Hand-over after the visit to the land survey firm.

They map quarries and building sites from the air, two people and a van per crew. They want a folding six-rotor electric drone that carries their own camera on a steadied mount. Other firms have asked for the same, so plan for 100 a year.

What they need:
- Take-off mass at most 5,000 g with everything aboard. Their permit stops there.
- 20 minutes in the air (0.33 h). They charge four-cell packs, so 14.8 V, and hover should take no more than 600 W.
- The camera is given: 111 wide, 31 deep and 65 high, 0.4 kg with its 14 mm lens, 1/4-20 thread in the base. It must look anywhere from level to straight down and hold a level horizon while the aircraft leans 15 degrees. The ground crew wants its live picture.
- Work in wind to 10 m/s, in dust and light drizzle. Landings and side jolts reach 3 g.
- It travels in a case 1,050 by 550 by 250 mm inside. Propellers and camera gear may come off with a hex key and travel apart. The rest must fold and unfold by hand, without tools.
- Ready to fly, it stands on a van shelf with 550 mm of headroom.
- The pilot must see at a distance which way the nose points.
- Crews repair on site: a damaged arm should come off without dismantling the aircraft.

Money: parts, bought and made, for 3,000 euros without the camera, and no more than 5,000 euros of tooling in all.

Our shop mills, turns, bends and welds, cuts sheet of all sorts, prints plastics and assembles. Within an hour's drive are foundries, moulders of plastic and rubber, a forge, composite and extrusion firms, platers, spring makers and a board assembler.

## Design

**What has to be lifted, and by how much air**

At 5 kg each rotor carries 8.2 N. A 15-inch propeller (380 mm) sweeps 0.113 m², so the ideal power is 8.2^1.5 / √(2 × 1.2 × 0.113) = 45 W, or 270 W for six. With half of the electrical power reaching the air, that is about 540 W. Thirteen-inch propellers would take 620 W and break the 600 W limit. So 15 inches it is.

In a regular hexagon the neighbour's distance equals the arm's length. 380 plus a 45 mm tip gap puts the motors on a radius of 425.

The motor is a bought 4010 outrunner of 475 rpm/V. Its torque constant is 60 / (2π × 475) = 0.020 N m/A, so 20 A gives 0.40 N m. Hover needs about 0.18 N m against 0.25 rated. Full thrust is 15 N a rotor, 90 N in all.

Twenty minutes at 600 W is 200 Wh. Two packs of 14.8 V and 8.5 Ah hold 252 Wh, and I use 80% of it. They weigh 1.2 kg, and every other gram is judged against that.

**Getting 900 mm of arms into a 550 mm case**

Plug-in arms would put six sets of motor contacts through every packing. Arms that hinge downward at the hub's edge would hang more than 300 mm deep, and the case has 250. Instead two arms stay fixed along x, and the other four swing 60 degrees in their own plane until they lie parallel, 47.6 mm from the fixed ones. The motors, 45 across, then pass with 10 mm between them, and no lead is unplugged.

The hub is two routed 2 mm plates, 30 apart. A milled or cast hub would be stiff, but costs mass or a tool. Each folding arm turns on a 5 mm steel sleeve through both plates. Full thrust gives 15 N × 370 mm = 5.6 N m there, which the plates take as 173 N each in their own planes, 17 MPa at the hole. With its motor plug, bolt and sleeve drawn, a folding arm comes out sideways while the hub stays shut. A pressed pin would hold a fixed arm in its inner clamp until the hub was opened, so an M3 set screw does it, drawn from below through a 3.4 mm hole in the leg's lug. The 8 N m of a hard landing pulls 200 N on that end of the lug, 83 MPa beside the hole.

The lock must hold peak motor torque plus a 3 g side jolt on about 0.21 kg at the arm's end: 0.4 + 0.21 × 29.4 × 0.37 = 2.7 N m, so 3 with the tube. A sprung 6 mm button 23 mm from the pivot carries 130 N. A plain pin would rattle; this one has a taper of 7 degrees a side, which wedges the arm against its stop and follows wear. It is pressed from below by a finger. Thumbscrews would need no key either, but can be forgotten.

**Tubes and plates: laminate or carbon**

Phenolic laminate is cheaper than carbon, lighter for the same section, routes cleanly and doesn't screen the aerials, so the plates and the thin tubes are made of it. It is also much less stiff. A 25 × 23 arm of it would have I = 5,440 mm⁴. With 15 N at 340 mm from the pivot block the stress would be only 12 MPa, but at 7 GPa the tip would rise about 5 mm, and arm and motor swing at about 19 Hz, far from the rotor's 72 Hz in hover, yet near the attitude control. So arms and legs are carbon tube, 25 × 23.6, about 50 g lighter in all. With I = 3,950 mm⁴ and some 70 GPa the tip rises 0.7 mm and the arms swing at about 50 Hz, nearer the rotors' 72, and must be tested for that, as must the aerials' range beside them. The aluminium fittings on these tubes are anodised, so that drizzle doesn't corrode them against the carbon. The left-hand propeller hubs and the propeller washers are still bare against carbon propellers, and must be anodised too.

Each motor sits on a milled aluminium mount, whose cap shuts solid after 0.2 mm of squeeze, so that a heavy hand can't crush the tube. The two front mounts are orange and their arms carry fluorescent sleeves: that is the nose.

Each propeller keeps a turned hub that spins onto the motor's M6 stub, right- or left-handed so that drag tightens it. A set screw in the stub's neck holds a loose one.

**Legs**

Fixed legs would stand 300 mm below the deck, so they fold too. Each is splayed 17 degrees, which puts the skids 412 apart. In a 3 g landing one foot line carries about 78 N at 103 mm, so 8 N m. A cross pin 13 mm below the pivot takes that as 615 N, in double shear at 11 MPa. Spring and notches hold the leg down or level. The lug is 7075, with a wing under each of the fixed arm's two clamps.

**Keeping the picture still**

Rubber buffers under the camera gear alone would carry about 1.05 kg. Four buffers 15 by 15 of soft rubber give roughly 4 × 1.6 MPa × 177 mm² / 12 mm = 94 N/mm, so 48 Hz, too close to the rotors' 72. I hang the packs on the same deck: 2.5 kg brings it to about 31 Hz and costs no mass. Four catch pins hold the deck if a buffer tears. The packs lie flat, 40 high instead of 68 on edge, which helps the standing height.

Two axes suffice, since the aircraft itself turns in heading. Both are direct drives, without gear play. Roll turns 0.88 kg. Its axis lies 7.5 mm off the beam's middle, through the centre of mass; on the middle the motor would hold 0.065 N m all the time, a quarter of its rated 0.25. For tilt, the camera slides on its screw until it balances fore and aft; its height is fixed. Even 10 mm off, 0.52 kg asks 0.051 N m of a motor rated 0.12. Roll runs 35 degrees each way, tilt from -25 to 110. One plug and four bolts release it all.

**Making a hundred**

Tooling money rules out injection moulds. Clips, T-joints and brackets are printed in nylon powder, the dome is vacuum-formed over one tool, and only feet and bushes need small rubber moulds. Plates are routed, tubes sawn, the carbon ones from lengths that the composite firm rolls on one mandrel, and metal fittings milled or turned. The hanger is cut and bent from aluminium sheet, with deep flanges against the gimbal's overhang.

**Wiring and cooling**

Each pack has its own plug and ideal diode, so that one can fail alone. A short in the motors' supply could start a fire, so each pack also has a 125 A fuse in its red lead, above the 122 A that all drives at their peak would draw from one pack. Each speed controller has a 30 A fuse on the distribution board, above its limit of 20 A. A short then cuts off only its own branch.

The pilot's transmitter has a guarded stop switch on a channel of its own. A lead from the receiver takes it to a gate on the flight controller's board, which cuts all six motor signals past the processors; a speed controller without signal stops. When the radio link is lost, the receiver holds that channel at "run". The gate cuts only on "stop", so that a torn lead or a dead receiver doesn't stop the motors either. All this is to be tested with the propellers off. Six speed controllers stand in a ring under the dome. Motor leads run inside the arms, past the pivot sleeve, to keyed plugs. The dome has no vents to let drizzle in: air rises through windows in the hub plates and leaves by a 3.5 mm gap under the rim. The boards must still be varnished, with their sockets masked; the model doesn't list that yet.

**Assembly**

Arms, legs and gimbal are built on the bench. The lower plate takes posts, clamps and arms; the upper plate, already carrying the distribution board and battery sockets, closes the hub. Then come pivot sleeves, clips set against their tubes, legs, electronics, deck, gimbal and dome. Nothing is soldered in the airframe.

**Check against the brief**

- Take-off mass 5,000 g: missed. The pieces, fuses included, come to about 5.1 kg and loose wiring adds some 0.2 kg, so 5.3 kg. Taking 0.3 kg out of the packs would cost about four of the twenty minutes. So the airframe must lose it. Its plates and thin tubes are some 0.5 kg of laminate; in carbon, a seventh denser but a third thinner, they would save about 0.12 kg, but bolts, lock seats and grommets must then be worked out anew for the thinner plates. The milled fittings must give the other 0.18 kg, added up piece by piece, at a higher price and with the aerials' range tested. The model that follows doesn't have this lighter airframe yet.
- 20 minutes, 600 W, 14.8 V: the voltage is met. At 5.3 kg the same sum gives about 590 W and 20 minutes, with no reserve; to be tested. That is for the rotors alone, so neither limit is shown: the draw of gimbal and electronics must be added, and the half that I take to reach the air measured on one rotor.
- Camera: fits, 111 wide between cradle sides 162 apart. Level to straight down is met with at least 20 degrees of lean in pitch and 35 in roll, where 15 are asked. With the nose leaning down, a level view can take in the front propellers. That stays open: the gimbal must move forward or down, or the firm must say whether it can use such views. Steadiness and live picture are to be tested.
- Wind 10 m/s: drag of some 5 N needs a lean of about 6 degrees, and thrust is 1.7 times the weight; to be tested, as are dust, drizzle and heat under the closed dome.
- 3 g: lock and latch are sized for it, with both skids touching together. A landing on one skid is not covered; to be tested. It can bring up to 16 N m on one leg, and latch, lug and clamps must first be worked out for that.
- Case: met, 935 by 468 by 208 folded, by hand, in 1,050 by 550 by 250, once propellers and gimbal are off by hex key.
- Standing height: met, 499 mm of 550.
- Nose marking: provided; its range is to be tested.
- Arm repair: met for the four folding arms. The two fixed ones sit in clamps that share their bolts with the legs, but these bolts needn't come out. With the dome and one speed controller off, one turn of the four bolts gives back 0.5 mm where the grip took 0.2; the set screw is drawn from below, and the tube can slide out while hub and leg stay together. That it does so by hand is to be tried.
- Parts and tooling cost: not costed, so neither the 3,000 nor the 5,000 euros is shown. All parts, the dome's tool, the rubber moulds and the mandrel must be priced before release. Printing and the single dome tool serve it; the carbon arms and legs, with their mandrel, raise it, and carbon plates would raise it further.

Weak spots: the distribution board's own copper, where a short would open both packs' fuses and bring the aircraft down; a speed controller's fuse, which stops its rotor when it opens; and battery plugs as the only way to cut the supply itself, reached between the rotors. With one rotor stopped and the opposite one idling, the other four give 60 N against 52 N of weight, but no longer hold the heading: that landing is to be tested. The board's copper needs its spacing and insulation worked out, and the supply needs a cut-off that can be worked from outside the rotors; the model has none yet. The aircraft can't be released without the lighter airframe.

design.py (build123d, millimetres) builds the pieces and their assembly, and ends with product, the parts list, where each made piece names the folder of its shop programs. Its other words: bodies: what moves as one, the first standing still; joins: how the copies of a body hold; joints: a tree, each at 0 in the pose drawn; stops: copies that meet at the end of a range; springs: their two ends; cables: drawn only; order: each copy with the way it comes from, and how far; show: about six seconds of the product at work; limbs: a latch, tab or flap that bends as part of its piece; yearly: how many are made in a year; spec: the ratings, loads, sizes and flows of such a product; drives: what moves each axis; tools: tool points with their payload; balances: it walks, flies, swims or balances. Part 1 of 4:

FILE: design.py
"""Folding surveying hexacopter with a two-axis camera gimbal. Nose toward -y, fixed arms along x."""
import math

from build123d import *


# ---------------------------------------------------------------- common
PLATE, THICK = 2, 3
CLEAR = {2.2: 2.5, 2.5: 2.9, 3: 3.4, 4: 4.5, 6: 6.4}  # clearance holes by thread
BOARD = 1.6
SPLIT = 0.2  # a tube clamp's halves shut solid after this much squeeze, so that the screws can't crush the tube
LEAD, SMALL_LEAD = 0.4, 0.3  # lead-in chamfers
BOND, SLIP = 0.1, 0.05  # play of a glued seat, and of a pilot or key
PIN_D, PIN_L, PIN_PRESS, PIN_HOLE = 3, 6, 0.03, 3.1  # ISO 2338 pins that clock the motor mounts on the arm tubes; the hole also takes a fixed arm's screw
TAB, TAB_PLAY, RELIEF = 10, 0.1, 2.1  # tab-and-slot joints between plates
TUBE, TUBE_BORE, TUBE_WALL = 25, 23.6, 1  # carbon tube of arms and legs; wall of the thinner laminate tubes

# ---------------------------------------------------------------- hub
Z_ARM, HUB_GAP = 380, 30
Z_LOWER, Z_UPPER = Z_ARM - HUB_GAP / 2 - PLATE, Z_ARM + HUB_GAP / 2
Z_TOP = Z_UPPER + PLATE
HUB_X, HUB_Y, HUB_SIDE, HUB_NOSE, HUB_CORNER = 111, 108, 35, 45, 6
ARM_ANGLES = [60 * k for k in range(6)]
FIXED = (0, 3)
FOLDING = {1: 1, 2: -1, 4: 1, 5: -1}  # arm: the side on which its clip has its back
FOLD = 60
RING_D, RING_BORE, RING_WAIST, RING_FLANGE, RING_HOLES = 32, 18, 20, 4, 12.5
CLAMP_AT, CLAMP_W, CLAMP_L, CLAMP_BOLT = (63, 103), 39, 8, 16
CLAMP_KEY, KEY_H = (14, 5), 1.6  # on each half's back, in a slot of its plate
PIVOT_R, PIVOT_D, PIVOT_BORE, PIVOT_PLAY = 55, 5, 3.1, 0.04
ROOT_BACK, ROOT_FRONT, ROOT_D, ROOT_PAD, ROOT_HALF = -7, 29.5, 27.5, 11, HUB_GAP / 2 - 0.1  # pivot block, from its pivot
LOCK_AT, LOCK_D, LOCK_PLAY, LOCK_TIP, LOCK_TRAVEL = 23, 6, 0.06, 2, 4.3  # sprung button that locks a folding arm
LOCK_COLLAR, LOCK_STEM, LOCK_NOSE = 6.9, 4.5, 1.8
LOCK_TAPER, LOCK_RESERVE = 7, 1.2  # degrees a side, which lock themselves; how much deeper the button can go as it wears
LOCK_SLOPE = math.tan(math.radians(LOCK_TAPER))
LOCK_BUSH, LOCK_FLANGE, LOCK_OFFSET = 8, (10.5, 0.8), 0.1  # the button's seat lies this far toward the arm's stop, so that the taper bears on one flank
CUP_D, CUP_PRESS, CUP_SHANK, CUP_BORE, CUP_FLOOR, CUP_POCKET, CUP_ROOF = 9, 0.04, 8.6, 7, 4, 8.7, 1  # the button's guide
HEAD_SEAT = 6.2  # counterbore for an M3 socket head
SPACER_D = 6
STOP_POST = (62, PIVOT_R * math.sin(math.radians(FOLD)) - TUBE / 2 - SPACER_D / 2)
CLIP_R, CLIP_L, CLIP_BACK, CLIP_BOLT, CLIP_BOSS = 98, 22, (13, 16), (7, 17.5), 7.5
JAW_L, JAW_R, JAW_TAPER, JAW_WRAP, JAW_LIP, JAW_SLIT = 13, 14.1, 0.8, 16, (1.2, 0.3), 1
JAW_GRIP = 0.3  # each jaw stands this much closer than the tube lets it
JAW_ROOT, JAW_OPEN = (11.2, 8), 3.2  # where a sprung jaw leaves the back, and by how many degrees it bends
WAY_REACH, WAY_PLAY = 5, 0.4
LEAD_SLOT_R, LEAD_SLOT = 38, (16, 9)  # motor leads and their plug through the upper plate
FEED_SLOT_Y, FEED_SLOT = 62, (44, 24)  # each battery socket goes through the upper plate with its leads on it, beside the other's leads
GROMMET_HOLE, GROMMET_WALL, GROMMET_LIP, OVAL_WALL, OVAL_LIP = 12, 2, 2, 1, 0.8
BUSH_GRIP, ROOT_BUSH = 0.4, 3  # a cable bush is this much larger than its hole
GIMBAL_LEAD_Y = -62
WINDOW_R, SIDE_WINDOW, ARM_WINDOW = 4, [(70, 30), (101, 30), (64, 73), (64, 42)], (26, 22)  # they save weight and let air up into the dome
SPOKE_WINDOW, NOSE_WINDOW = [(19, 5), (42, 18)], [(73, 22), (99, 22)]  # halves of the lower plate's other windows
TAIL_WINDOW = [(52, 12), *NOSE_WINDOW]
AIR_SLOT, AIR_SLOT_R = (22, 14), 31  # in the upper plate
SOCKET_Y, SOCKET_PLATE_W, SOCKET_TAB, SOCKET_Z = 103, 62, 20, 7
XT90, XT90_FLANGE, XT90_HOLES, XT90_PINS = (21, 10.4), (38, 13, 3), 30, 11  # XT90 panel socket
XT90_BACK, XT90_NOSE, XT90_GRIP, XT90_DEPTH = 13, 4, 12, 9
SOCKET_RUN = SOCKET_Y - FEED_SLOT_Y - (XT90_BACK - XT90_NOSE) / 2  # from under the feed slot to the socket plate
LAMP_X, LAMP_D, LAMP_BEZEL, LAMP_L, LAMP_PITCH = 24.5, 6, 8, 10, 0.5  # status lamp, M6 x 0.5, facing the pilot
PLUG_GRIP = 0.03  # a plug is this much larger than its socket

# ---------------------------------------------------------------- arms and motor mounts
MOTOR_R, TUBE_END, FIXED_ROOT = 425, 390, 56
FOLD_ROOT, PIVOT_HOLE, CUP_HOLE = PIVOT_R + ROOT_BACK, PIVOT_D + 0.2, CUP_D + 0.2
MARKER_FROM, MARKER_WALL, MARKER_GRIP = 287, 0.3, 0.2
MOUNT_BACK, MOUNT_FRONT, MOUNT_W, MOUNT_H = -74, -30, 29, 14  # measured from the motor's axis
MOUNT_SCREWS, MOUNT_PIN = [(x, y) for x in (-66, -37) for y in (-15.5, 15.5)], -69
BOSS_R, BOSS_H, CAP_SEAT, CAP_H, CAP_BEVEL = 3.5, 15.5, 6, 15, 6
CAP_SLOTS, CAP_SLOT, CAP_SLOT_PITCH = 4, (16, 4), 9
CAP_NOTCH, NOTCH_R = (7, 3), 5.5  # in each side, between the screws: half its width, and its depth
MOUNT_BAND, MOUNT_WINDOW_W, SEAT_BLEND = 10.5, 26, 3  # mount and cap grip the tube by a band of this length at each end of its seat
MOUNT_WINDOW, WINDOW_X = (TUBE_END - MOTOR_R - MOUNT_BACK - 2 * MOUNT_BAND, MOUNT_WINDOW_W), (TUBE_END - MOTOR_R + MOUNT_BACK) / 2
CAP_POCKETS = [(20, 11.5), (16, 13.5)]  # between the bands: width and height
SHELF, SHELF_NOSE, SHELF_WAIST, SHELF_CORNER, SHELF_ROOT = 3, (25, 9), 19, (18.5, 18), -27
SHELF_WINDOW, SHELF_WINDOW_DEPTH = [(19.5, 11), (13, 16), (-13, 16), (-24, 10)], 8
RIB_IN, RIB_OUT, RIB_H = 3.5, 6.5, 11.5
AIR_WINDOW = (8, 9)  # in the motor plate, under each of the motor's inlets
CUTTER_R = 3.2  # inside corners of milled pieces

# ---------------------------------------------------------------- rotor motor: 4010 outrunner
MOTOR_D, MOTOR_H, MOTOR_FOOT, MOTOR_FLOOR, MOTOR_RIM = 45, 30.5, 32, 4, 6.5
MOTOR_HOLES = 12.5  # motor foot: four M3 on a 25 circle
BAND_FROM, BAND_TO, BAND_WALL, BELL_RIM, BELL_CROWN = 7, 21, 0.9, 23, 29
SPOKES, SPOKE_W, VENT_IN, VENT_OUT = 6, 4, 11, 20.5
STATOR_D, STACK_Z, STACK, TEETH, POLES, AIR_GAP, COIL_END = 40, 9, 10, 12, 14, 0.4, 2.5
SHAFT_D, MOTOR_BEARING, BEARINGS_Z, MOTOR_POST = 4, (4, 11, 4), (1.5, 18.5), 14
STUB_D, STUB_L, STUB_NECK = 6, 8, (4.6, 0.7, 3.9)  # M6 quick fitting; its neck: diameter, from, to
CIRCLIP = (3.2, 7, 0.6)  # DIN 6799
PHASE_PITCH, PHASE_Z = 2.6, 3.5

# ---------------------------------------------------------------- propeller, 15 x 5 inch
HUB_D, PROP_HUB_H, PROP_BOSS, PROP_WASHER = 19, 12.5, 3.5, 2
PROP_BORE, PROP_HOLES = 4, 6  # propeller face: 4 bore, two M3 12 apart
STUB_THREAD, STUB_DRILL, STUB_ENTRY = 9.5, 11.2, (6.2, 4.2)
HUB_SEAM, SEAM_W, SEAM_DEPTH = 7.5, 0.5, 0.3
SET_SCREW_Z, SET_SCREW_L = sum(STUB_NECK[1:]) / 2, 6
BLADE = [  # radius, leading edge, trailing edge, thickness, pitch angle, height of the leading edge
    (4, 6.5, -6.5, 2.6, 0, 1.7), (13, 6.5, -6.5, 2.8, 3, 2), (23, 7, -9, 3, 15, 3), (35, 8.5, -16, 3, 22, 3.7), (48, 10, -22, 2.8, 21.5, 4),
    (63, 11, -25, 2.6, 19, 4), (80, 11, -24, 2.3, 15.5, 4), (100, 11, -21.5, 2, 12.5, 4), (120, 10.5, -18.5, 1.8, 10.5, 4), (140, 9.5, -15.5, 1.6, 9, 4),
    (157, 8, -13, 1.4, 8, 4), (171, 6.8, -10.7, 1.2, 7, 4), (181, 5.6, -8.8, 1, 6.5, 4), (187, 3.8, -6.5, 0.8, 6.5, 3.8), (190, 1, -3, 0.5, 6.5, 3.5)]
BLADE_ANGLES = (108, 121, 3, 138, 12.5, 76.5)
ANTICLOCKWISE, CLOCKWISE, FRONT = (0, 2, 4), (1, 3, 5), (4, 5)

# ---------------------------------------------------------------- dome and aerials
DOME_R, DOME_WALL, Z_DOME_CENTRE, Z_DOME_RIM, Z_CROWN = 106, 1, 395.5, 400.5, 498.5
DOME_SHEET = 1.5  # drawn down to the wall's thickness
DOME_SCREW_X, Z_DOME_SCREW = 9.5, 406
BRACKET_W, BRACKET_Y, BRACKET_H, BRACKET_SCREW = 30, 87, 14, (5, 92)
INSERT_D, INSERT_L, INSERT_HOLE = 4, 4, 6
AERIAL_AT, AERIAL_ANGLES = (105.5, 33), (-44, 22)
HOLDER_FOOT, HOLDER_H, HOLDER_D, HOLDER_L, HOLDER_Z = 8, 6.5, 5.5, 26, 3.5
WHIP_D, WHIP_ROOT, WHIP_STRAIGHT, WHIP_BEND, WHIP_DROOP = 3.4, 12, 16, 155, 37

# ---------------------------------------------------------------- legs
LEG_X, Z_LEG, SPLAY, LEG_FOLD = CLAMP_AT[1], 349, 17, 72
FOOT_D, FOOT_L, FOOT_END, FOOT_BAND, FOOT_GROOVE, FOOT_CAP, FOOT_GRIP = 25, 42, 16, 16, 1.5, 6, 0.5
LEG_L = (Z_LEG - FOOT_D / 2) / math.cos(math.radians(SPLAY))
LUG_WING, LUG_R, LUG_PLAY, LUG_SPINE, LUG_BLEND = (8, 40, 5), 16, 0.1, (-10, 2), 5.5
SOCKET_D, SOCKET_L, SOCKET_NECK, SOCKET_SEAT, SOCKET_EDGE = 28, 52, 24, 29, 1.5
FORK_GAP, FORK_W, FORK_R, FORK_FLOOR, DOWEL_D = 8, 18, 8, 16.5, 5
DOWEL_FIT = 0.03  # tight by this in the fork, free by this in the lug
LATCH_D, LATCH_AT, LATCH_TRAVEL, LATCH_PLAY = 6, 13, 6.4, 0.05
KNOB_D, KNOB_H, KNOB_GAP = 9, 7, 0.2
KNOB_STUD, STUD_RELIEF, KNOB_THREAD, KNOB_DRILL = 4.5, (2.2, 1.3), 5.3, 6.1
SPRING_D, SPRING_WIRE, SPRING_COILS, SPRING_FREE, SPRING_FITTED = 6, 0.5, 6, 17, 11.5  # for leg latches and arm locks alike
SPRING_POCKET = (6.5, LATCH_AT + LATCH_D / 2 + SPRING_FITTED)
LEG_TUBE_L = 312
TEE_D, TEE_H, TEE_NECK, TEE_BARREL, TEE_L, TEE_WEB, TEE_SLIT = 30, 38, 8, 21, 44, 12, 1.5
TEE_EAR, TEE_EAR_R = (18.5, 30), 5
TEE_LOW_BOLT = 13.5  # height of the second pair of bolts, close over the skid's sleeve
WASHER = (7, 0.5, 3.2)  # ISO 7089 M3
SLEEVE_D, SLEEVE_L, SKID_D, SKID_L = 16, 200, 10, 456
BUSH_D, BUSH_HEAD, BUSH_PLUG = 18, 7, 12

# ---------------------------------------------------------------- electronics under the dome
ESC_R, ESC_SIZE, ESC_HOLE, ESC_POST = 81, (34, 52), 22, 10
ESC_SUPPLY, ESC_SIGNAL = (-13, 14), (13.5, 0)  # solder pads and socket of each speed controller
MR30, MR30_NOSE, MR30_PITCH = (8, 11.5, 5), 5, 3.5  # MR30 motor plug
MR30_PINS_X, MR30_HOLE = -ESC_SIZE[0] / 2 + MR30[0] - 1.8, 1.9
MR30_ANCHOR_AHEAD, MR30_ANCHOR_PITCH, MR30_ANCHOR_HOLE = 5, 13, 1  # two anchor pins of the MR30PW-FB socket, ahead of its contacts
XT30, XT30_NOSE, XT30_GRIP, XT30_PINS, XT30_HOLE = (10.2, 5.2, 8), 5.5, 7, 5, 1.8  # XT30 supply plug
BOARD_HOLE, THIN_WIRE_HOLE, THICK_WIRE_HOLE = 3.2, 2.15, 4.4  # for M3 screws, 16 AWG and 10 AWG wire
STACK_HOLES, STACK_BOARD = 45, 55  # board stack: M3 on a 45 square
PDB_D, PDB_POST, PDB_OUTLET = 90, 20, 40
PDB_PLUS, PDB_MINUS = [(4.8, 31), (-4.8, 31)], [(-4.8, 40), (4.8, 40)]  # solder pads of the two packs
PDB_5V, PDB_12V = (-7.5, -38.5), (7.5, -38.5)
FUSE, FUSE_R = (3, 10, 3), 34.7  # one for each speed controller, just inside its outlet
FC_MOTORS = [(22.5, 0), (11, 22.5), (-11, 22.5), (-22.5, 0), (-11, -22.5), (11, -22.5)]
FC_POWER, FC_RADIO, FC_GNSS, FC_GIMBAL, FC_LAMP = (0, -22.5), (-22.5, 11), (-22.5, -11), (22.5, -11), (0, 16)
FC_STOP = (-22.5, 15)  # the receiver's stop channel
MOUNTING_D, MOUNTING_H, STANDOFF_L, STANDOFF_AF, STUD = 7, 12, 25, 5.5, 6
RECEIVER, PATCH, PAD = (24, 50, 10), (25, 25, 4), (20, 16, 1)
RADIO_WINDOW = (38, 12)
Z_ESC, Z_PDB = Z_TOP + ESC_POST, Z_TOP + PDB_POST
Z_FC = Z_PDB + BOARD + MOUNTING_H
Z_RADIO = Z_FC + BOARD + STANDOFF_L
Z_GNSS = Z_RADIO + PLATE + STANDOFF_L

# ---------------------------------------------------------------- damped deck and battery box
POST_D, POST_L, POST_THREAD = 6, 46, 8
DAMPER_D, DAMPER_H, DAMPER_PLATE, DAMPER_STUD, DAMPER_AT = 15, 15, 1.5, 8, (60, 50)
CATCH_AT, CATCH_HEAD, CATCH_HOLE, CATCH_GAP = (48, 50), (11, 2), 9, 3
CATCH_L = DAMPER_H + THICK + CATCH_GAP
Z_RAIL = Z_LOWER - POST_L - THICK
Z_FLOOR = Z_RAIL - DAMPER_H
Z_DECK, Z_LID = Z_FLOOR - THICK, Z_FLOOR + POST_L
RAIL_IN, RAIL_OUT, RAIL_Y = 41, 70, 59
BOX_IN, BOX_W, BOX_FRONT, BOX_REAR, BOX_POST = 36.5, 44, -104, 100, (40, 94)
BOX_SIDE_L, BOX_SIDE_TAB, BOX_FACE_Y, BOX_FACE_W, BOX_FACE_TAB = 180, 74, -99, 76, 21
BOX_WINDOW, BOX_VENT = (56, 30, 22, 8), (48, 34, 56)  # width, height in the middle and at the ends, radius; length, height, pitch
DECK_VENT, LID_VENT, VENT_BAR = (24, 46), (26, 46), 8
LID_WAIST, LID_WAIST_Y = BOX_IN + PLATE, 62  # it passes between the rails
FINGER_NOTCH = (40, 26)  # in deck and lid, to grip the packs' ends
DECK_TAIL, DECK_CABLE = 58, (46, 65)
PACK = (68, 200, 20)  # 4S 8500 mAh; the box leaves 5 in width for a pack's tolerance, and 6 in height for that and a tenth of swell
CUSHION, CUSHION_RAMP, CUSHION_Y = (28, 8, 8), (12, 4), BOX_VENT[2] / 2  # foam under the lid, squeezed by a quarter; its ramp faces the mouth
SIDE_CUSHION, SIDE_CUSHION_Y = (8, 34, 3), (-CUSHION_Y, BOX_SIDE_L / 2 - 5)  # foam on the sides centres the packs and keeps them off the windows' edges
STRAP_W, STRAP = 24, 1.2

# ---------------------------------------------------------------- gimbal
Z_GIMBAL, Y_TILT, ROLL, NADIR = 196, -33, 35, 90
TILT = (-25, NADIR + 20)  # level and straight down, each with room for the aircraft's pitch
ROLL_X = 7.5  # the roll axis lies this far right of the beam's middle, through the centre of mass of all that it turns
BEAM_X, BEAM_Y, BEAM_GAP, BEAM_LOW, BEAM_HIGH = 101, 28, 20, -16, 36  # heights from the gimbal's axes
BEAM_BACK = BEAM_Y + BEAM_GAP + PLATE
BEAM_SPACERS = [(x, z) for x in (-42, 42) for z in (-10, 29)]
BEAM_SLOTS, BEAM_SLOT, BEAM_SLOT_X = (-6, 2, 10, 18), (30, 4), 68
ARCH, ARCH_HOLE = (60, 12), (26, 37, 10)
BLOCK_W, BLOCK_Y_HOLES, BLOCK_X_HOLES, BLOCK_TOP_HOLES = 7, (-11, 23), (-4, 18), 5.5
BLOCK_THREAD, BLOCK_WINDOW, BLOCK_WAIST = 7.5, 10, (14, -7.5, 19.5)  # the waist: width, from, to
SPIGOT_D, SPIGOT_L, SPIGOTS = 4, 2.5, (-11, 29)  # they set each yoke arm square
SMA_Z, SMA_D, SMA_PITCH, SMA_THREAD, SMA_JACK, SMA_OUT = 6, 6.35, 0.7, 6, 9, 17  # SMA bulkhead jack, 1/4-36 UNS
SMA_HOLE, SMA_FLAT, SMA_AF, SMA_HEX, SMA_WASHER = 6.5, 0.5, 8, 2, (9.5, 0.5, 6.5)  # its D-hole, its shoulder and nut, and its lock washer
GUSSET_IN, GUSSET_HOLES = 44, (66, 78)
YOKE_R, YOKE_SLOT, YOKE_SLOT_AT = 24, (30, 24), (41, 5)
TILT_STOP_R, TILT_STOP_L, TILT_SLOT = 19.5, 15, 6.6  # a post under the tilt axis, in an arc of the cradle's side
ROLL_MOTOR, TILT_MOTOR = (63, 23, 52), (47, 25, 41)  # diameter, height, stator
GIMBAL_FLANGE, GIMBAL_STACK, GIMBAL_BEARING, GIMBAL_POST, GIMBAL_BORE = 4.5, 8, (10, 15, 4), 18, 7
AXLE_HOLE, AXLE_SHOULDER, FACE_HOLE = 9, 6.6, 3.2
Y_HANGER = BEAM_BACK + ROLL_MOTOR[1]
HANGER_T, HANGER_H, HANGER_HUB, HANGER_SLANT, HANGER_CROTCH, HANGER_LEG = 2, Z_DECK - Z_GIMBAL, 18, 13, (12, 44), 8
HANGER_DEPTH, HANGER_NECK = (11, 22), 12  # flanges at the hub and at the feet, and how far they rise above the web
HANGER_FOOT, HANGER_BOLT_X, HANGER_HOLES = 57, 52.5, (8, 18)
NUT_BAR = (8, 20, 4)
ROLL_STOP_AT, ROLL_STOP_L, OVERRUN = 32, 30, 1  # posts that meet the hanger just past the roll range, when the power is off
COUPLER, COUPLER_NOSE, COUPLER_GRIP, COUPLER_Z = (20, 14, 6), 7, 8, 28  # the gimbal's plug and socket
IDLER_FIT = 0.01  # the bearing is free by this in its housing and on its journal
JOURNAL_SHORT, JOURNAL_THREAD = 0.3, 7  # a screw in the journal's end clamps the inner ring
IDLER_D, IDLER_H, IDLER_BOSS, IDLER_PILOT, FLANGE = 31, 7, 15, 14, 3
IDLER_BEARING, IDLER_GAP, IDLER_FLOAT = (5, 11, 5), 2.5, 1  # the outer ring may slide this far each way
CRADLE_LEFT = -BEAM_X + IDLER_H - IDLER_FLOAT + IDLER_GAP + THICK
CRADLE_RIGHT = BEAM_X - TILT_MOTOR[1] - THICK
CROSS_D, CROSS_Y, CROSS_Z, PLUG_L, PLUG_HEAD = 8, (-38, 14), -39.5, 12, 1  # from the tilt axis
CROSS_L = CRADLE_RIGHT - CRADLE_LEFT - 2 * PLUG_HEAD
CRADLE_EAR, CRADLE_HUB, CRADLE_BROW = 7, 19, (-25, 6, 12)
CRADLE_WINDOW = [(-31, -31), (7, -31), (4, -19), (-14, -15), (-20, 4), (-30, 4)]
TRAY_X, TRAY_EDGE, SADDLE_X = (-73, 55), 11, (-69, 51)
TRAY_WINDOWS = [[(-60, -6), (-16, -6), (-60, 14)], [(-12, 16), (-12, -1), (-50, 16)], [(14, -6), (44, -6), (44, 16), (14, 16)]]
SADDLE_T, SADDLE_W, SADDLE_H, SADDLE_TOP, SADDLE_SIDE, SADDLE_SLIT, SADDLE_SCREW = 6, 20, 14, 5.5, 10, 1.5, 7
Z_TRAY = CROSS_Z + SADDLE_TOP
TRIPOD_D, TRIPOD_Y, TRIPOD_SLOT, TRIPOD_IN = 6.35, 3, 4, 4.5  # camera foot: 1/4-20 UNC
DRIVER, DRIVER_X, VIDEO, VIDEO_X, IMU_AT = (36, 36), -68, (34, 22, 14), 71, (30, -20)
DRIVER_SOCKET, DRIVER_EDGE, DRIVER_PITCH = (5, 4, 9), 15, 4.5
TRIGGER, TRIGGER_AT = (26, 18, 9), (-22, 20)
STEM_L, STEM_LEAN, STEM_BEND, MUSHROOM = 34, 58, 25, (29, 18)

# ---------------------------------------------------------------- camera with 14 mm lens
CAMERA_X, CAMERA_Y, CAMERA_D, CAMERA_H, LENS_Z = (-65, 45.5), -6, 31, 60, 32
LENS_RING, LENS_D, LENS_L, LENS_GLASS = (60, 4), 55.5, 20.5, 18
DIALS, DIAL, RELEASE_X, EYELET_Z, SHOE = (-54, -42, -27), (11, 4), 36, 52, (21, 18, 5)
SHOE_FOOT, SHOE_NECK, SHOE_FLOOR = (18.6, 16, 2), 12.5, 1.5  # accessory shoe to ISO 518

UP, DOWN = (Align.CENTER, Align.CENTER, Align.MIN), (Align.CENTER, Align.CENTER, Align.MAX)
ALONG_X, ALONG_Y = (0, 90, 0), (90, 0, 0)
CUT, THROUGH = Mode.SUBTRACT, 300


def turn(point, angle):
    c, s = math.cos(math.radians(angle)), math.sin(math.radians(angle))
    return point[0] * c - point[1] * s, point[0] * s + point[1] * c


def four(x, y):
    return [(x, y), (-x, y), (-x, -y), (x, -y)]


def circle_of_four(radius):
    return [turn((radius, 0), 45 + 90 * k) for k in range(4)]


def aim(at, way):
    """A place whose z points along way."""
    return Location(Plane(at, z_dir=way))


def outline(points, radius=0, plane=Plane.XY):
    """A polygon with rounded corners, as a sketch."""
    area = sum(a[0] * b[1] - b[0] * a[1] for a, b in zip(points, points[1:] + points[:1]))
    with BuildSketch(plane) as sketch:
        Polygon(*(points if area > 0 else points[::-1]), align=None)
        if radius:
            fillet(sketch.vertices(), radius)
    return sketch.sketch


def mirrored(side):
    """A whole polygon from its points on one side of the x axis."""
    return side + [(x, -y) for x, y in side[::-1]]


def half_section(*points):
    """The (radius, height) profile of a turned piece, as a sketch."""
    return outline(list(points), plane=Plane.XZ)


def belt(*circles):
    """The outline of a belt round circles (x, y, radius), given anticlockwise, as a sketch."""
    spans = []
    for (x0, y0, r0), (x1, y1, r1) in zip(circles, circles[1:] + circles[:1]):
        out = math.atan2(y1 - y0, x1 - x0) - math.acos((r0 - r1) / math.hypot(x1 - x0, y1 - y0))
        spans.append([Vector(x + r * math.cos(out), y + r * math.sin(out)) for x, y, r in ((x0, y0, r0), (x1, y1, r1))])
    with BuildSketch() as sketch:
        with BuildLine():
            for (start, end), (next_start, _) in zip(spans, spans[1:] + spans[:1]):
                Line(start, end)
                TangentArc(end, next_start, tangent=(end - start).normalized())
        make_face()
    return sketch.sketch


def holes(thread, points):
    """Clearance holes in the open sketch."""
    with Locations(*points):
        Circle(CLEAR[thread] / 2, mode=CUT)


def tab_slots(points, angle=0):
    """Slots for the tabs of an upright plate, in the open sketch."""
    with Locations(*points):
        SlotCenterToCenter(TAB - 1, PLATE + TAB_PLAY, rotation=angle, mode=CUT)


def tabbed(width, height, tab_x, low, high):
    """An upright plate with two tabs below and two above, relieved at their roots, as a sketch."""
    with BuildSketch() as sketch:
        Rectangle(width, height)
        for way, reach in ((-1, low), (1, high)):
            with Locations(*[(x, way * (height + reach) / 2) for x in (-tab_x, tab_x)]):
                Rectangle(TAB - 1, reach)
            with Locations(*[(x + side * (TAB - 1 + RELIEF) / 2, way * height / 2) for x in (-tab_x, tab_x) for side in (-1, 1)]):
                Circle(RELIEF / 2, mode=CUT)
    return sketch.sketch


def pin_hole(z):
    """For a clocking pin or a fixed arm's screw, through the lower wall of the open tube."""
    with Locations((0, 0, z)):
        Cylinder(PIN_HOLE / 2, TUBE, rotation=ALONG_X, align=DOWN, mode=CUT)


def tube(diameter, length, bore=None):
    with BuildPart() as part:
        with BuildSketch():
            Circle(diameter / 2)
            Circle((bore or diameter - 2 * TUBE_WALL) / 2, mode=CUT)
        extrude(amount=length)
    return part.part


# ================================================================ hub
CLAMP_BOLTS = [p for x in CLAMP_AT for p in four(x, CLAMP_BOLT)]
CLIP_HOLES = [(side * CLIP_BOLT[0], CLIP_BOLT[1]) for side in (-1, 1)]
CLIP_BOLTS = [turn((CLIP_R + x, side * y), ARM_ANGLES[k]) for k, side in FOLDING.items() for x, y in CLIP_HOLES]
PIVOTS = [turn((PIVOT_R, 0), ARM_ANGLES[k]) for k in FOLDING]
LOCK_HOLES = [Vector(at) + turn((LOCK_AT, side * way * LOCK_OFFSET), ARM_ANGLES[k] - side * fold) for at, (k, side) in zip(PIVOTS, FOLDING.items()) for fold, way in ((0, 1), (FOLD, -1))]
STOP_POSTS = [(math.copysign(STOP_POST[0], x), math.copysign(STOP_POST[1], y)) for x, y in PIVOTS]
ESC_POSTS = [turn((ESC_R, y), a) for a in ARM_ANGLES for y in (-ESC_HOLE, ESC_HOLE)]
STACK_POSTS = four(STACK_HOLES / 2, STACK_HOLES / 2)
AERIALS = [(AERIAL_AT[0], side * AERIAL_AT[1]) for side in (-1, 1)]


def hub_outline():
    """What the two hub plates share."""
    corners = [(HUB_X, HUB_SIDE), (HUB_NOSE, HUB_Y), (-HUB_NOSE, HUB_Y), (-HUB_X, HUB_SIDE)]
    with BuildSketch() as sketch:
        add(outline(corners + [(-x, -y) for x, y in corners], HUB_CORNER))
        Circle(RING_BORE / 2, mode=CUT)
        holes(3, CLAMP_BOLTS + CLIP_BOLTS + STOP_POSTS + circle_of_four(RING_HOLES))
        with Locations(*PIVOTS):
            Circle(PIVOT_D / 2, mode=CUT)
        with Locations((0, GIMBAL_LEAD_Y)):
            Circle(GROMMET_HOLE / 2, mode=CUT)
        with PolarLocations(0, 2):
            with Locations(*[(x, 0) for x in CLAMP_AT]):
                SlotOverall(CLAMP_KEY[0] + SLIP, CLAMP_KEY[1] + SLIP, rotation=90, mode=CUT)
            with Locations((sum(CLAMP_AT) / 2, 0)):
                RectangleRounded(*ARM_WINDOW, WINDOW_R, mode=CUT)
            for side in (-1, 1):
                add(outline([(x, side * y) for x, y in SIDE_WINDOW], WINDOW_R), mode=CUT)
        tab_slots([(x, SOCKET_Y + PLATE / 2) for x in (-SOCKET_TAB, SOCKET_TAB)])
    return sketch.sketch


def make_lower_plate():
    with BuildPart() as plate:
        with BuildSketch():
            add(hub_outline())
            with PolarLocations(0, len(ARM_ANGLES), 30):
                add(outline(mirrored(SPOKE_WINDOW), WINDOW_R), mode=CUT)
            for window, angle in ((NOSE_WINDOW, -90), (TAIL_WINDOW, 90)):
                add(outline(mirrored(window), WINDOW_R), rotation=angle, mode=CUT)
        extrude(amount=PLATE)
        with Locations(*[at + (0, 0, PLATE) for at in LOCK_HOLES]):  # a lock bush for each arm spread, one for it folded
            CounterBoreHole((LOCK_BUSH + BOND) / 2, (LOCK_FLANGE[0] + BOND) / 2, LOCK_FLANGE[1])
    return plate.part


def make_upper_plate():
    with BuildPart() as plate:
        with BuildSketch():
            add(hub_outline())
            holes(3, ESC_POSTS + STACK_POSTS + four(*BRACKET_SCREW))
            holes(2.2, AERIALS)
            with PolarLocations(LEAD_SLOT_R, len(ARM_ANGLES)):
                SlotOverall(*LEAD_SLOT, rotation=90, mode=CUT)
            with Locations((0, FEED_SLOT_Y)):
                SlotOverall(*FEED_SLOT, mode=CUT)
            with PolarLocations(AIR_SLOT_R, 2, 90):
                SlotOverall(*AIR_SLOT, mode=CUT)
        extrude(amount=PLATE)
    return plate.part


def make_centre_ring():
    """Spool that ties the plates together at the middle"""
    bore, rim, waist = RING_BORE / 2, RING_D / 2, RING_WAIST / 2
    with BuildPart() as ring:
        revolve(half_section((bore, 0), (rim, 0), (rim, RING_FLANGE), (waist, RING_FLANGE), (waist, HUB_GAP - RING_FLANGE),
                             (rim, HUB_GAP - RING_FLANGE), (rim, HUB_GAP), (bore, HUB_GAP)), Axis.Z)
        with Locations(*circle_of_four(RING_HOLES)):
            Hole(3 / 2)  # M3
    return ring.part


def make_tube_clamp():
    """Half of a fixed arm's clamp, about the tube's axis x."""
    with BuildPart() as clamp:
        with BuildSketch(Plane.XY.offset(SPLIT / 2)):
            RectangleRounded(CLAMP_L, CLAMP_W, 3)
            holes(3, [(0, -CLAMP_BOLT), (0, CLAMP_BOLT)])
        extrude(amount=(HUB_GAP - SPLIT) / 2)
        with BuildSketch(Plane.XY.offset(HUB_GAP / 2)):
            SlotOverall(*CLAMP_KEY, rotation=90)
        extrude(amount=KEY_H)
        chamfer(clamp.edges().group_by(Axis.Z)[-1], SMALL_LEAD)
        Cylinder(TUBE / 2, THROUGH, rotation=ALONG_X, mode=CUT)
        Hole(3 / 2)  # M3, for the screw that holds the tube in the inner clamp
    return clamp.part


Z_CUP_TOP = ROOT_HALF - CUP_ROOF  # heights from the arm's axis
Z_CUP_FLOOR, Z_LOCK_SPRING = CUP_FLOOR - ROOT_HALF, Z_CUP_TOP - SPRING_FITTED


def root_outline():
    """Section of the pivot block: a ring, raised to a pad at each hub plate."""
    x, y, r = ROOT_PAD / 2, ROOT_HALF - 1, ROOT_D / 2
    return belt((0, 0, r), (x, y, 1), (-x, y, 1), (0, 0, r), (-x, -y, 1), (x, -y, 1))


def make_pivot_block():
    """Bonded on a folding arm's root; origin on the pivot. Its long bearing takes the rotor's thrust into the planes of both plates"""
    bore = (TUBE + BOND) / 2
    with BuildPart() as block:
        with BuildSketch(Plane.YZ.offset(ROOT_BACK)):
            add(root_outline())
            Circle(bore, mode=CUT)
        extrude(amount=ROOT_FRONT - ROOT_BACK)
        chamfer(block.edges().group_by(Axis.X)[-1].filter_by(lambda e: e.is_closed), LEAD)
        Hole(PIVOT_D / 2)
        with Locations((LOCK_AT, 0, 0)):
            Cylinder(CUP_POCKET / 2, Z_CUP_TOP, align=UP, mode=CUT)
            Cylinder(CUP_D / 2, ROOT_HALF, align=DOWN, mode=CUT)
    return block.part


def make_lock_cup():
    """Pressed up through block and tube: it pins them together, guides the button and keeps the motor's leads off the spring"""
    nose, bore, foot, shank, top = LOCK_D / 2, CUP_BORE / 2, (CUP_D + CUP_PRESS) / 2, CUP_SHANK / 2, Z_CUP_TOP
    with BuildPart() as cup:
        revolve(half_section((nose, -ROOT_HALF), (foot, -ROOT_HALF), (foot, Z_CUP_FLOOR), (shank, Z_CUP_FLOOR + 1), (shank, top - SMALL_LEAD), (shank - SMALL_LEAD, top),
                             (bore, top), (bore, Z_CUP_FLOOR), (nose, Z_CUP_FLOOR)), Axis.Z)
    return cup.part


Z_LOCK_TIP, Z_LOCK_COLLAR = -HUB_GAP / 2 - PLATE - LOCK_TIP, Z_CUP_FLOOR + LOCK_RESERVE


def lock_radius(depth):
    """Of the button's taper, that far under the top of the lower plate."""
    return (LOCK_D - LOCK_PLAY) / 2 - (LOCK_RESERVE + depth) * LOCK_SLOPE


def make_lock_button():
    """Its taper wedges the arm against its stop, which takes up the play of pivot and guide and follows wear.
    Pressed flush from below, its nose rides out over the bush's steel lead-in as the arm is swung"""
    shank, nose, collar, stem, top = (LOCK_D - LOCK_PLAY) / 2, lock_radius(PLATE + LOCK_TIP - LOCK_NOSE), LOCK_COLLAR / 2, LOCK_STEM / 2, Z_CUP_TOP - LOCK_TRAVEL
    with BuildPart() as button:
        revolve(half_section((0, Z_LOCK_TIP), (nose - LOCK_NOSE, Z_LOCK_TIP), (nose, Z_LOCK_TIP + LOCK_NOSE), (shank, LOCK_RESERVE - HUB_GAP / 2), (shank, Z_LOCK_COLLAR),
                             (collar, Z_LOCK_COLLAR), (collar, Z_LOCK_SPRING), (stem, Z_LOCK_SPRING), (stem, top - LEAD), (stem - LEAD, top), (0, top)), Axis.Z)
    return button.part


def make_lock_bush():
    """The button's taper seat, bonded flush into the lower plate"""
    r, flange, under, mouth, foot = LOCK_BUSH / 2, LOCK_FLANGE[0] / 2, PLATE - LOCK_FLANGE[1], lock_radius(SMALL_LEAD) + LOCK_OFFSET, lock_radius(PLATE) + LOCK_OFFSET
    with BuildPart() as bush:
        revolve(half_section((foot, 0), (r, 0), (r, under), (flange, under), (flange, PLATE), (mouth + SMALL_LEAD, PLATE), (mouth, PLATE - SMALL_LEAD)), Axis.Z)
    return bush.part


def make_pivot_sleeve():
    """Goes down through both plates and the arm once the hub is shut; with it drawn, the arm comes out sideways"""
    with BuildPart() as sleeve:
        Cylinder((PIVOT_D - PIVOT_PLAY) / 2, Z_TOP - Z_LOWER, align=UP)
        chamfer(sleeve.edges().filter_by(GeomType.CIRCLE), SMALL_LEAD)
        Hole(PIVOT_BORE / 2)
    return sleeve.part


def make_arm_clip():
    """Open toward -y. Its back is the locked arm's stop, and is set against the tube before its bolts are tightened; the ways guide the tube in between the sprung jaws."""
    r, way, (inside, outside) = TUBE / 2 - JAW_GRIP, (TUBE + WAY_PLAY) / 2, CLIP_BACK
    lip = (JAW_GRIP - r * math.sin(math.radians(JAW_WRAP)), r * math.cos(math.radians(JAW_WRAP)))
    tip = (lip[0] - JAW_LIP[0], lip[1] + JAW_LIP[1])
    with BuildPart() as clip:
        with BuildSketch():  # back, with a boss for each bolt
            with Locations((0, (inside + outside) / 2)):
                Rectangle(CLIP_L, outside - inside)
            with Locations(*CLIP_HOLES):
                Circle(CLIP_BOSS / 2)
            holes(3, CLIP_HOLES)
        extrude(amount=HUB_GAP / 2, both=True)
        with BuildSketch(Plane.YZ.offset(-CLIP_L / 2 + JAW_L + JAW_SLIT)):  # ways
            with Locations(((inside - WAY_REACH) / 2, 0)):
                Rectangle(inside + WAY_REACH, HUB_GAP)
            add(outline(mirrored([(0, way), (-2, way), (-WAY_REACH, way + 1)])), mode=CUT)
            Circle(way, mode=CUT)
        extrude(amount=CLIP_L - JAW_L - JAW_SLIT)
        with BuildSketch(Plane.YZ.offset(-CLIP_L / 2)):  # sprung jaws: tapered, with a lead-in at their lips
            with Locations((JAW_TAPER, 0)):
                Circle(JAW_R)
            add(outline([(0, 0), *mirrored([lip, tip, (tip[0], TUBE), (-TUBE, TUBE)])]), mode=CUT)
            with Locations((JAW_GRIP, 0)):
                Circle(r, mode=CUT)
        extrude(amount=JAW_L)
    return clip.part


def keyed_outline(size, less=0):
    """The section of an XT housing, keyed by two cut corners, as a sketch."""
    w, h, cut = size[0] / 2 - less, size[1] / 2 - less, size[1] / 4
    return outline(mirrored([(-w, h), (w - cut, h), (w, h - cut)]))


def make_socket_plate():
    """Carries the two battery sockets and the status lamp at the back of the hub"""
    with BuildPart() as plate:
        with BuildSketch():
            add(tabbed(SOCKET_PLATE_W, HUB_GAP, SOCKET_TAB, PLATE, PLATE))
            with GridLocations(0, 2 * SOCKET_Z, 1, 2):
                RectangleRounded(XT90[0] + 0.8, XT90[1] + 0.8, 1.1, mode=CUT)
            holes(2.5, four(XT90_HOLES / 2, SOCKET_Z))
            holes(LAMP_D, [(LAMP_X, 0)])
        extrude(amount=PLATE)
    return plate.part


def make_battery_socket():
    """Its flange lies inside the plate and is screwed from outside."""
    with BuildPart() as socket:
        with BuildSketch():
            RectangleRounded(*XT90_FLANGE[:2], 3)
        extrude(amount=-XT90_FLANGE[2])
        extrude(keyed_outline(XT90), XT90_NOSE)
        extrude(keyed_outline(XT90), -XT90_BACK)
        extrude(keyed_outline(XT90, 1).moved(Pos(0, 0, XT90_NOSE)), -XT90_DEPTH - 0.5, mode=CUT)
        with GridLocations(XT90_HOLES, 0, 2, 1):
            Hole(2.5 / 2)  # M2.5
    return socket.part


def make_battery_plug():
    with BuildPart() as plug:
        extrude(keyed_outline(XT90), XT90_GRIP)
        extrude(keyed_outline(XT90, 1 - PLUG_GRIP / 2), -XT90_DEPTH)
    return plug.part


def make_status_lamp():
    r, bezel = LAMP_D / 2, LAMP_BEZEL / 2
    with BuildPart() as lamp:
        revolve(half_section((0, -LAMP_L), (r - LEAD, -LAMP_L), (r, 1 - LAMP_L), (r, 0), (bezel, 0), (bezel, 1), (r - 1, 3), (0, 3)), Axis.Z)
    return lamp.part


# ================================================================ arms
def make_fixed_arm_tube():
    with BuildPart() as arm:
        add(tube(TUBE, TUBE_END - FIXED_ROOT, TUBE_BORE))
        for at in (CLAMP_AT[0], MOTOR_R + MOUNT_PIN):
            pin_hole(at - FIXED_ROOT)
    return arm.part


def make_folding_arm_tube():
    with BuildPart() as arm:
        add(tube(TUBE, TUBE_END - FOLD_ROOT, TUBE_BORE))
        for at, d in ((0, PIVOT_HOLE), (LOCK_AT, CUP_HOLE)):
            with Locations((0, 0, at - ROOT_BACK)):
                Cylinder(d / 2, THROUGH, rotation=ALONG_X, mode=CUT)
        pin_hole(MOTOR_R + MOUNT_PIN - FOLD_ROOT)
    return arm.part


def make_marker_sleeve():
    """Heat-shrink sleeve by which the pilot tells the front arms."""
    return tube(TUBE + 2 * MARKER_WALL, MOTOR_R + MOUNT_BACK - MARKER_FROM, TUBE - MARKER_GRIP)


SHELF_SCREWS = four(*SHELF_CORNER)
MOUNT_MIDDLE = (MOUNT_BACK + MOUNT_FRONT) / 2


def shelf_outline():
    """Plan of the motor's shelf, with a lobe for each screw."""
    (x, y), (nose, half) = SHELF_CORNER, SHELF_NOSE
    side = [(nose, half), (x + BOSS_R, y - 5), (x + BOSS_R, y + BOSS_R), (x - 7, y + BOSS_R), (x - 12, SHELF_WAIST), (12 - x, SHELF_WAIST),
            (7 - x, y + BOSS_R), (-x - BOSS_R + 1, y + BOSS_R), (SHELF_ROOT, RIB_OUT + 4)]
    return outline(mirrored(side), CUTTER_R)


def clamp_outline():
    """Plan of the mount's clamp with its four screw bosses."""
    with BuildSketch() as sketch:
        with Locations((MOUNT_MIDDLE, 0)):
            Rectangle(MOUNT_FRONT - MOUNT_BACK, MOUNT_W)
        with Locations(*MOUNT_SCREWS):
            Circle(BOSS_R)
        roots = [v for v in sketch.vertices() if abs(abs(v.Y) - MOUNT_W / 2) < 0.01 and MOUNT_BACK + 0.1 < v.X < MOUNT_FRONT - 0.1]
        fillet(roots, 2.6)
    return sketch.sketch


def mount_outline():
    """Plan of the whole mount."""
    with BuildSketch() as sketch:
        add(clamp_outline())
        add(shelf_outline())
        with Locations((MOUNT_FRONT, 0)):
            Rectangle(-MOUNT_FRONT, MOUNT_W, align=(Align.MIN, Align.CENTER))
        fillet([v for v in sketch.vertices() if abs(abs(v.Y) - MOUNT_W / 2) < 0.01 and MOUNT_FRONT + 0.1 < v.X < 0], CUTTER_R)
    return sketch.sketch


def shelf_window():
    """Air for the windings and room for the motor's screws; it runs down into the ribs, and leaves a long window in each."""
    return outline(mirrored(SHELF_WINDOW), CUTTER_R)


def make_motor_mount():
    """Lower half of the tube clamp and the ribbed shelf; origin on the motor's axis, level with the tube's."""
    nose = SHELF_NOSE[0]
    with BuildPart() as mount:
        extrude(clamp_outline(), -MOUNT_H)
        with Locations(*MOUNT_SCREWS, (MOUNT_PIN, 0)):
            Cylinder(BOSS_R, BOSS_H, align=DOWN)
        extrude(mount_outline(), -SHELF)
        with BuildSketch():
            with Locations(((MOUNT_FRONT + nose) / 2, 0)):
                Rectangle(nose - MOUNT_FRONT, 2 * RIB_OUT)
            fillet_at = [(MOUNT_FRONT + CUTTER_R, side * (RIB_OUT + CUTTER_R)) for side in (-1, 1)]
            with Locations((MOUNT_FRONT + CUTTER_R / 2, 0)):
                Rectangle(CUTTER_R, 2 * (RIB_OUT + CUTTER_R))
            with Locations(*fillet_at):
                Circle(CUTTER_R, mode=CUT)
            with Locations((nose, 0)):
                SlotOverall(2 * (nose - MOUNT_FRONT - 2), 2 * RIB_IN, mode=CUT)
        extrude(amount=-RIB_H)
        extrude(shelf_window(), -SHELF_WINDOW_DEPTH, mode=CUT)
        with BuildSketch() as seat:  # the tube stops at the blend that ends its seat
            with Locations((MOUNT_BACK, 0)):
                Rectangle(TUBE_END - MOTOR_R + SEAT_BLEND - MOUNT_BACK, TUBE / 2, align=Align.MIN)
            fillet(seat.vertices().group_by(Axis.X)[-1].sort_by(Axis.Y)[-1], SEAT_BLEND)
        revolve(axis=Axis.X, mode=CUT)
        with BuildSketch():
            with Locations((WINDOW_X, 0)):
                RectangleRounded(*MOUNT_WINDOW, CUTTER_R)
        extrude(amount=-THROUGH, mode=CUT)
        with Locations((MOUNT_PIN, 0)):
            Hole((PIN_D - PIN_PRESS) / 2)
        with Locations(*MOUNT_SCREWS):
            Hole(3 / 2)  # M3
        with Locations(*SHELF_SCREWS):
            Hole(2.5 / 2)  # M2.5
    return mount.part


def cap_notch():
    """The V in the cap's side toward +y, about the cap's middle, as a sketch."""
    (width, depth), half = CAP_NOTCH, MOUNT_W / 2
    with BuildSketch() as sketch:
        add(outline([(-width, half), (0, half - depth), (width, half)]))
        fillet(sketch.vertices().sort_by(Axis.Y)[0], NOTCH_R)
    return sketch.sketch


def make_mount_cap():
    half, top = MOUNT_W / 2, CAP_H
    with BuildPart() as cap:
        extrude(clamp_outline().moved(Pos(0, 0, SPLIT)), CAP_SEAT - SPLIT)
        extrude(outline([(-half, SPLIT), (half, SPLIT), (half, top - CAP_BEVEL), (half - CAP_BEVEL, top), (CAP_BEVEL - half, top), (-half, top - CAP_BEVEL)],
                        plane=Plane.YZ.offset(MOUNT_BACK)), MOUNT_FRONT - MOUNT_BACK)
        with Locations((MOUNT_MIDDLE, 0, 0)):
            Cylinder(TUBE / 2, MOUNT_FRONT - MOUNT_BACK, rotation=ALONG_X, mode=CUT)
        for width, height in CAP_POCKETS:
            with BuildSketch(), Locations((WINDOW_X, 0)):
                RectangleRounded(MOUNT_WINDOW[0], width, CUTTER_R)
            extrude(amount=height, mode=CUT)
        with BuildSketch(Plane.XY.offset(CAP_SEAT)), Locations((MOUNT_MIDDLE, 0)), PolarLocations(0, 2):
            add(cap_notch())
        extrude(amount=top, mode=CUT)
        with Locations(*[(x, y, top) for x, y in MOUNT_SCREWS]):
            CounterBoreHole(CLEAR[3] / 2, HEAD_SEAT / 2, top - CAP_SEAT)
        with BuildSketch():
            with Locations((MOUNT_MIDDLE, 0)):
                with GridLocations(CAP_SLOT_PITCH, 0, CAP_SLOTS, 1):
                    SlotOverall(*CAP_SLOT, rotation=90)
        extrude(amount=THROUGH, mode=CUT)
    return cap.part

def make_motor_plate():
    with BuildPart() as plate:
        with BuildSketch():
            add(shelf_outline())
            Circle(5, mode=CUT)  # clears the shaft's circlip
            with PolarLocations(MOTOR_HOLES, 4):
                RectangleRounded(*AIR_WINDOW, 2.5, mode=CUT)
            holes(3, circle_of_four(MOTOR_HOLES))
            holes(2.5, SHELF_SCREWS)
        extrude(amount=PLATE)
    return plate.part


# ================================================================ motors (bought)
def stator_core(diameter, bore, z, stack):
    """Laminations: a hub, twelve teeth and their shoes"""
    with BuildPart() as core:
        with BuildSketch(Plane.XY.offset(z)):
            Circle(diameter / 2)
            Circle(diameter / 2 - 1.5, mode=CUT)
            with PolarLocations(diameter / 2, TEETH, 180 / TEETH):
                Rectangle(5, 1.6, mode=CUT)
            with PolarLocations(diameter / 4, TEETH):
                Rectangle(diameter / 2 - 2, 3)
            Circle(bore / 2 + 2.5)
            Circle(bore / 2, mode=CUT)
        extrude(amount=stack)
    return core.part


def stator_coils(diameter, bore, z, stack, end):
    """A coil round each tooth, linked to its neighbours underneath."""
    inner, outer = bore / 2 + 3, diameter / 2 - 1.8
    with BuildPart() as coils:
        with BuildSketch(Plane.XY.offset(z - end)):
            Circle(outer)
            Circle(inner, mode=CUT)
        extrude(amount=stack + 2 * end)
        with Locations((0, 0, z - end / 2)):
            with PolarLocations((inner + outer) / 2, TEETH, 180 / TEETH):
                Box(outer - inner + 1, 1, stack + 2 * end, align=UP, mode=CUT)
        with Locations((0, 0, z)):
            with PolarLocations((inner + outer) / 2, TEETH):
                Box(outer - inner + 1, 3, stack, align=UP, mode=CUT)
    return coils.part


def magnet_ring(diameter, stator, z0, z1, stack_z, stack):
    """Steel ring with fourteen bonded magnets."""
    with BuildPart() as ring:
        with BuildSketch(Plane.XY.offset(stack_z)):
            Circle(diameter / 2 - BAND_WALL / 2)
            Circle(stator / 2 + AIR_GAP, mode=CUT)
            with PolarLocations(diameter / 2, POLES):
                Rectangle(diameter / 2, 1.5, mode=CUT)
        extrude(amount=stack)
        with Locations((0, 0, z0)):
            add(tube(diameter, z1 - z0, diameter - 2 * BAND_WALL))
    return ring.part


def shielded_bearing(bore, outside, width):
    r0, r1, lip = bore / 2 + 0.02, outside / 2, (outside - bore) / 7
    with BuildPart() as bearing:
        revolve(half_section((r0, 0), (r0 + lip, 0), (r0 + lip, 0.3), (r1 - lip, 0.3), (r1 - lip, 0), (r1, 0), (r1, width), (r1 - lip, width),
                             (r1 - lip, width - 0.3), (r0 + lip, width - 0.3), (r0 + lip, width), (r0, width)), Axis.Z)
    return bearing.part


MOTOR_POST_TOP = BEARINGS_Z[1] + MOTOR_BEARING[2]


def make_motor_base():
    r, seat, land = MOTOR_D / 2 - 0.3, MOTOR_BEARING[1] / 2, BEARINGS_Z[0] + MOTOR_BEARING[2]
    with BuildPart() as base:
        revolve(half_section((seat, 0), (MOTOR_FOOT / 2, 0), (r, MOTOR_FLOOR), (r, MOTOR_RIM), (r - 1.5, MOTOR_RIM), (r - 3, MOTOR_FLOOR),
                             (MOTOR_POST / 2, MOTOR_FLOOR), (MOTOR_POST / 2, MOTOR_POST_TOP), (seat, MOTOR_POST_TOP), (seat, BEARINGS_Z[1]),
                             (seat - 1, BEARINGS_Z[1]), (seat - 1, land), (seat, land)), Axis.Z)
        with BuildSketch():
            with PolarLocations(MOTOR_HOLES + 1.5, 4):
                RectangleRounded(8, 10, 2.5)  # air inlets
        extrude(amount=MOTOR_FLOOR + 1, mode=CUT)
        with Locations((-r, 0, 0)):
            Box(14, 3 * PHASE_PITCH + 1, PHASE_Z + 1.6, align=UP, mode=CUT)  # the three leads leave here
        with Locations(*circle_of_four(MOTOR_HOLES)):
            Cylinder(3 / 2, MOTOR_FLOOR, align=UP, mode=CUT)  # M3
    return base.part


def make_motor_stator():
    return stator_core(STATOR_D, MOTOR_POST, STACK_Z, STACK)


def make_motor_windings():
    return stator_coils(STATOR_D, MOTOR_POST, STACK_Z, STACK, COIL_END)


def make_motor_bearing():
    return shielded_bearing(*MOTOR_BEARING)


def make_motor_magnet_ring():
    return magnet_ring(MOTOR_D, STATOR_D, BAND_FROM, BAND_TO, STACK_Z, STACK)


def make_motor_bell():
    r, inner = MOTOR_D / 2, MOTOR_D / 2 - BAND_WALL
    with BuildPart() as bell:
        revolve(half_section((STUB_D / 2, BELL_RIM + 0.5), (5, BELL_RIM + 0.5), (5, BELL_CROWN - 2.5), (HUB_D / 2, BELL_CROWN - 2.5), (VENT_OUT, BAND_TO + 0.5),
                             (VENT_OUT, BAND_TO - 1.5), (inner, BAND_TO - 1.5), (inner, BAND_TO), (r, BAND_TO), (r, BELL_RIM), (HUB_D / 2 + 0.5, BELL_CROWN),
                             (HUB_D / 2, MOTOR_H), (STUB_D / 2, MOTOR_H)), Axis.Z)
        with BuildSketch() as vents:
            Circle(VENT_OUT - 0.5)
            Circle(VENT_IN, mode=CUT)
            with PolarLocations(r / 2, SPOKES):
                Rectangle(r, SPOKE_W, mode=CUT)
            fillet(vents.vertices(), 1.5)
        extrude(amount=MOTOR_H, mode=CUT)
    return bell.part


def make_motor_shaft():
    """Runs in both bearings, with a groove for the circlip below and the M6 stub above"""
    r, groove, shoulder, top = SHAFT_D / 2, BEARINGS_Z[0] - 0.05, MOTOR_POST_TOP + 0.05, MOTOR_H + STUB_L
    stub, neck, low, high = STUB_D / 2, STUB_NECK[0] / 2, MOTOR_H + STUB_NECK[1], MOTOR_H + STUB_NECK[2]
    with BuildPart() as shaft:
        revolve(half_section((0, 0.1), (r, 0.1), (r, groove - CIRCLIP[2]), (CIRCLIP[0] / 2, groove - CIRCLIP[2]), (CIRCLIP[0] / 2, groove), (r, groove), (r, shoulder),
                             (stub, shoulder), (stub, low), (neck, low), (neck, high), (stub, high), (stub, top - 0.6), (stub - 0.6, top), (0, top)), Axis.Z)
    return shaft.part


def make_motor_circlip():
    with BuildPart() as clip:
        with BuildSketch(Plane.XY.offset(BEARINGS_Z[0] - 0.05 - CIRCLIP[2])):
            Circle(CIRCLIP[1] / 2)
            Circle(CIRCLIP[0] / 2, mode=CUT)
            with Locations((CIRCLIP[1] / 2, 0)):
                Rectangle(CIRCLIP[1], 0.8 * CIRCLIP[0], mode=CUT)
        extrude(amount=CIRCLIP[2])
    return clip.part


def pancake_base(size):
    """Fixed half of a gimbal motor, with the post that holds its bearings."""
    (d, h, _), seat, width = size, GIMBAL_BEARING[1] / 2, GIMBAL_BEARING[2]
    top = h - GIMBAL_FLANGE - 0.5
    with BuildPart() as base:
        revolve(half_section((seat, 0), (d / 2 - 2, 0), (d / 2 - 0.5, 1.5), (d / 2 - 0.5, GIMBAL_FLANGE), (GIMBAL_POST / 2, GIMBAL_FLANGE), (GIMBAL_POST / 2, top), (seat, top),
                             (seat, top - width), (seat - 1, top - width), (seat - 1, 1.5 + width), (seat, 1.5 + width)), Axis.Z)
        with Locations(*circle_of_four(MOTOR_HOLES)):
            Hole(3 / 2)  # M3
    return base.part


def pancake_bell(size):
    """Turning face of a gimbal motor with its hollow shaft."""
    (d, h, _), r = size, GIMBAL_BEARING[0] / 2
    under = h - GIMBAL_FLANGE
    with BuildPart() as bell:
        revolve(half_section((GIMBAL_BORE / 2, 0.4), (r + 0.7, 0.4), (r + 0.7, 1.45), (r, 1.45), (r, under - 0.45), (r + 0.7, under - 0.45), (r + 0.7, under),
                             (d / 2, under), (d / 2, h - 2), (d / 2 - 2, h), (GIMBAL_BORE / 2, h)), Axis.Z)
        with Locations(*circle_of_four(MOTOR_HOLES)):
            Hole(3 / 2)  # M3
    return bell.part


def pancake_stack(size):
    return (size[1] - GIMBAL_STACK) / 2, GIMBAL_STACK


def pancake_ring(size):
    return magnet_ring(size[0], size[2], GIMBAL_FLANGE + 0.5, size[1] - GIMBAL_FLANGE, *pancake_stack(size))


def make_roll_motor_base():
    return pancake_base(ROLL_MOTOR)


def make_roll_motor_stator():
    return stator_core(ROLL_MOTOR[2], GIMBAL_POST, *pancake_stack(ROLL_MOTOR))


def make_roll_motor_windings():
    return stator_coils(ROLL_MOTOR[2], GIMBAL_POST, *pancake_stack(ROLL_MOTOR), 2)


def make_roll_motor_bell():
    return pancake_bell(ROLL_MOTOR)


def make_roll_motor_magnet_ring():
    return pancake_ring(ROLL_MOTOR)


def make_tilt_motor_base():
    return pancake_base(TILT_MOTOR)


def make_tilt_motor_stator():
    return stator_core(TILT_MOTOR[2], GIMBAL_POST, *pancake_stack(TILT_MOTOR))


def make_tilt_motor_windings():
    return stator_coils(TILT_MOTOR[2], GIMBAL_POST, *pancake_stack(TILT_MOTOR), 2)


def make_tilt_motor_bell():
    return pancake_bell(TILT_MOTOR)


def make_tilt_motor_magnet_ring():
    return pancake_ring(TILT_MOTOR)


def make_gimbal_motor_bearing():
    return shielded_bearing(*GIMBAL_BEARING)
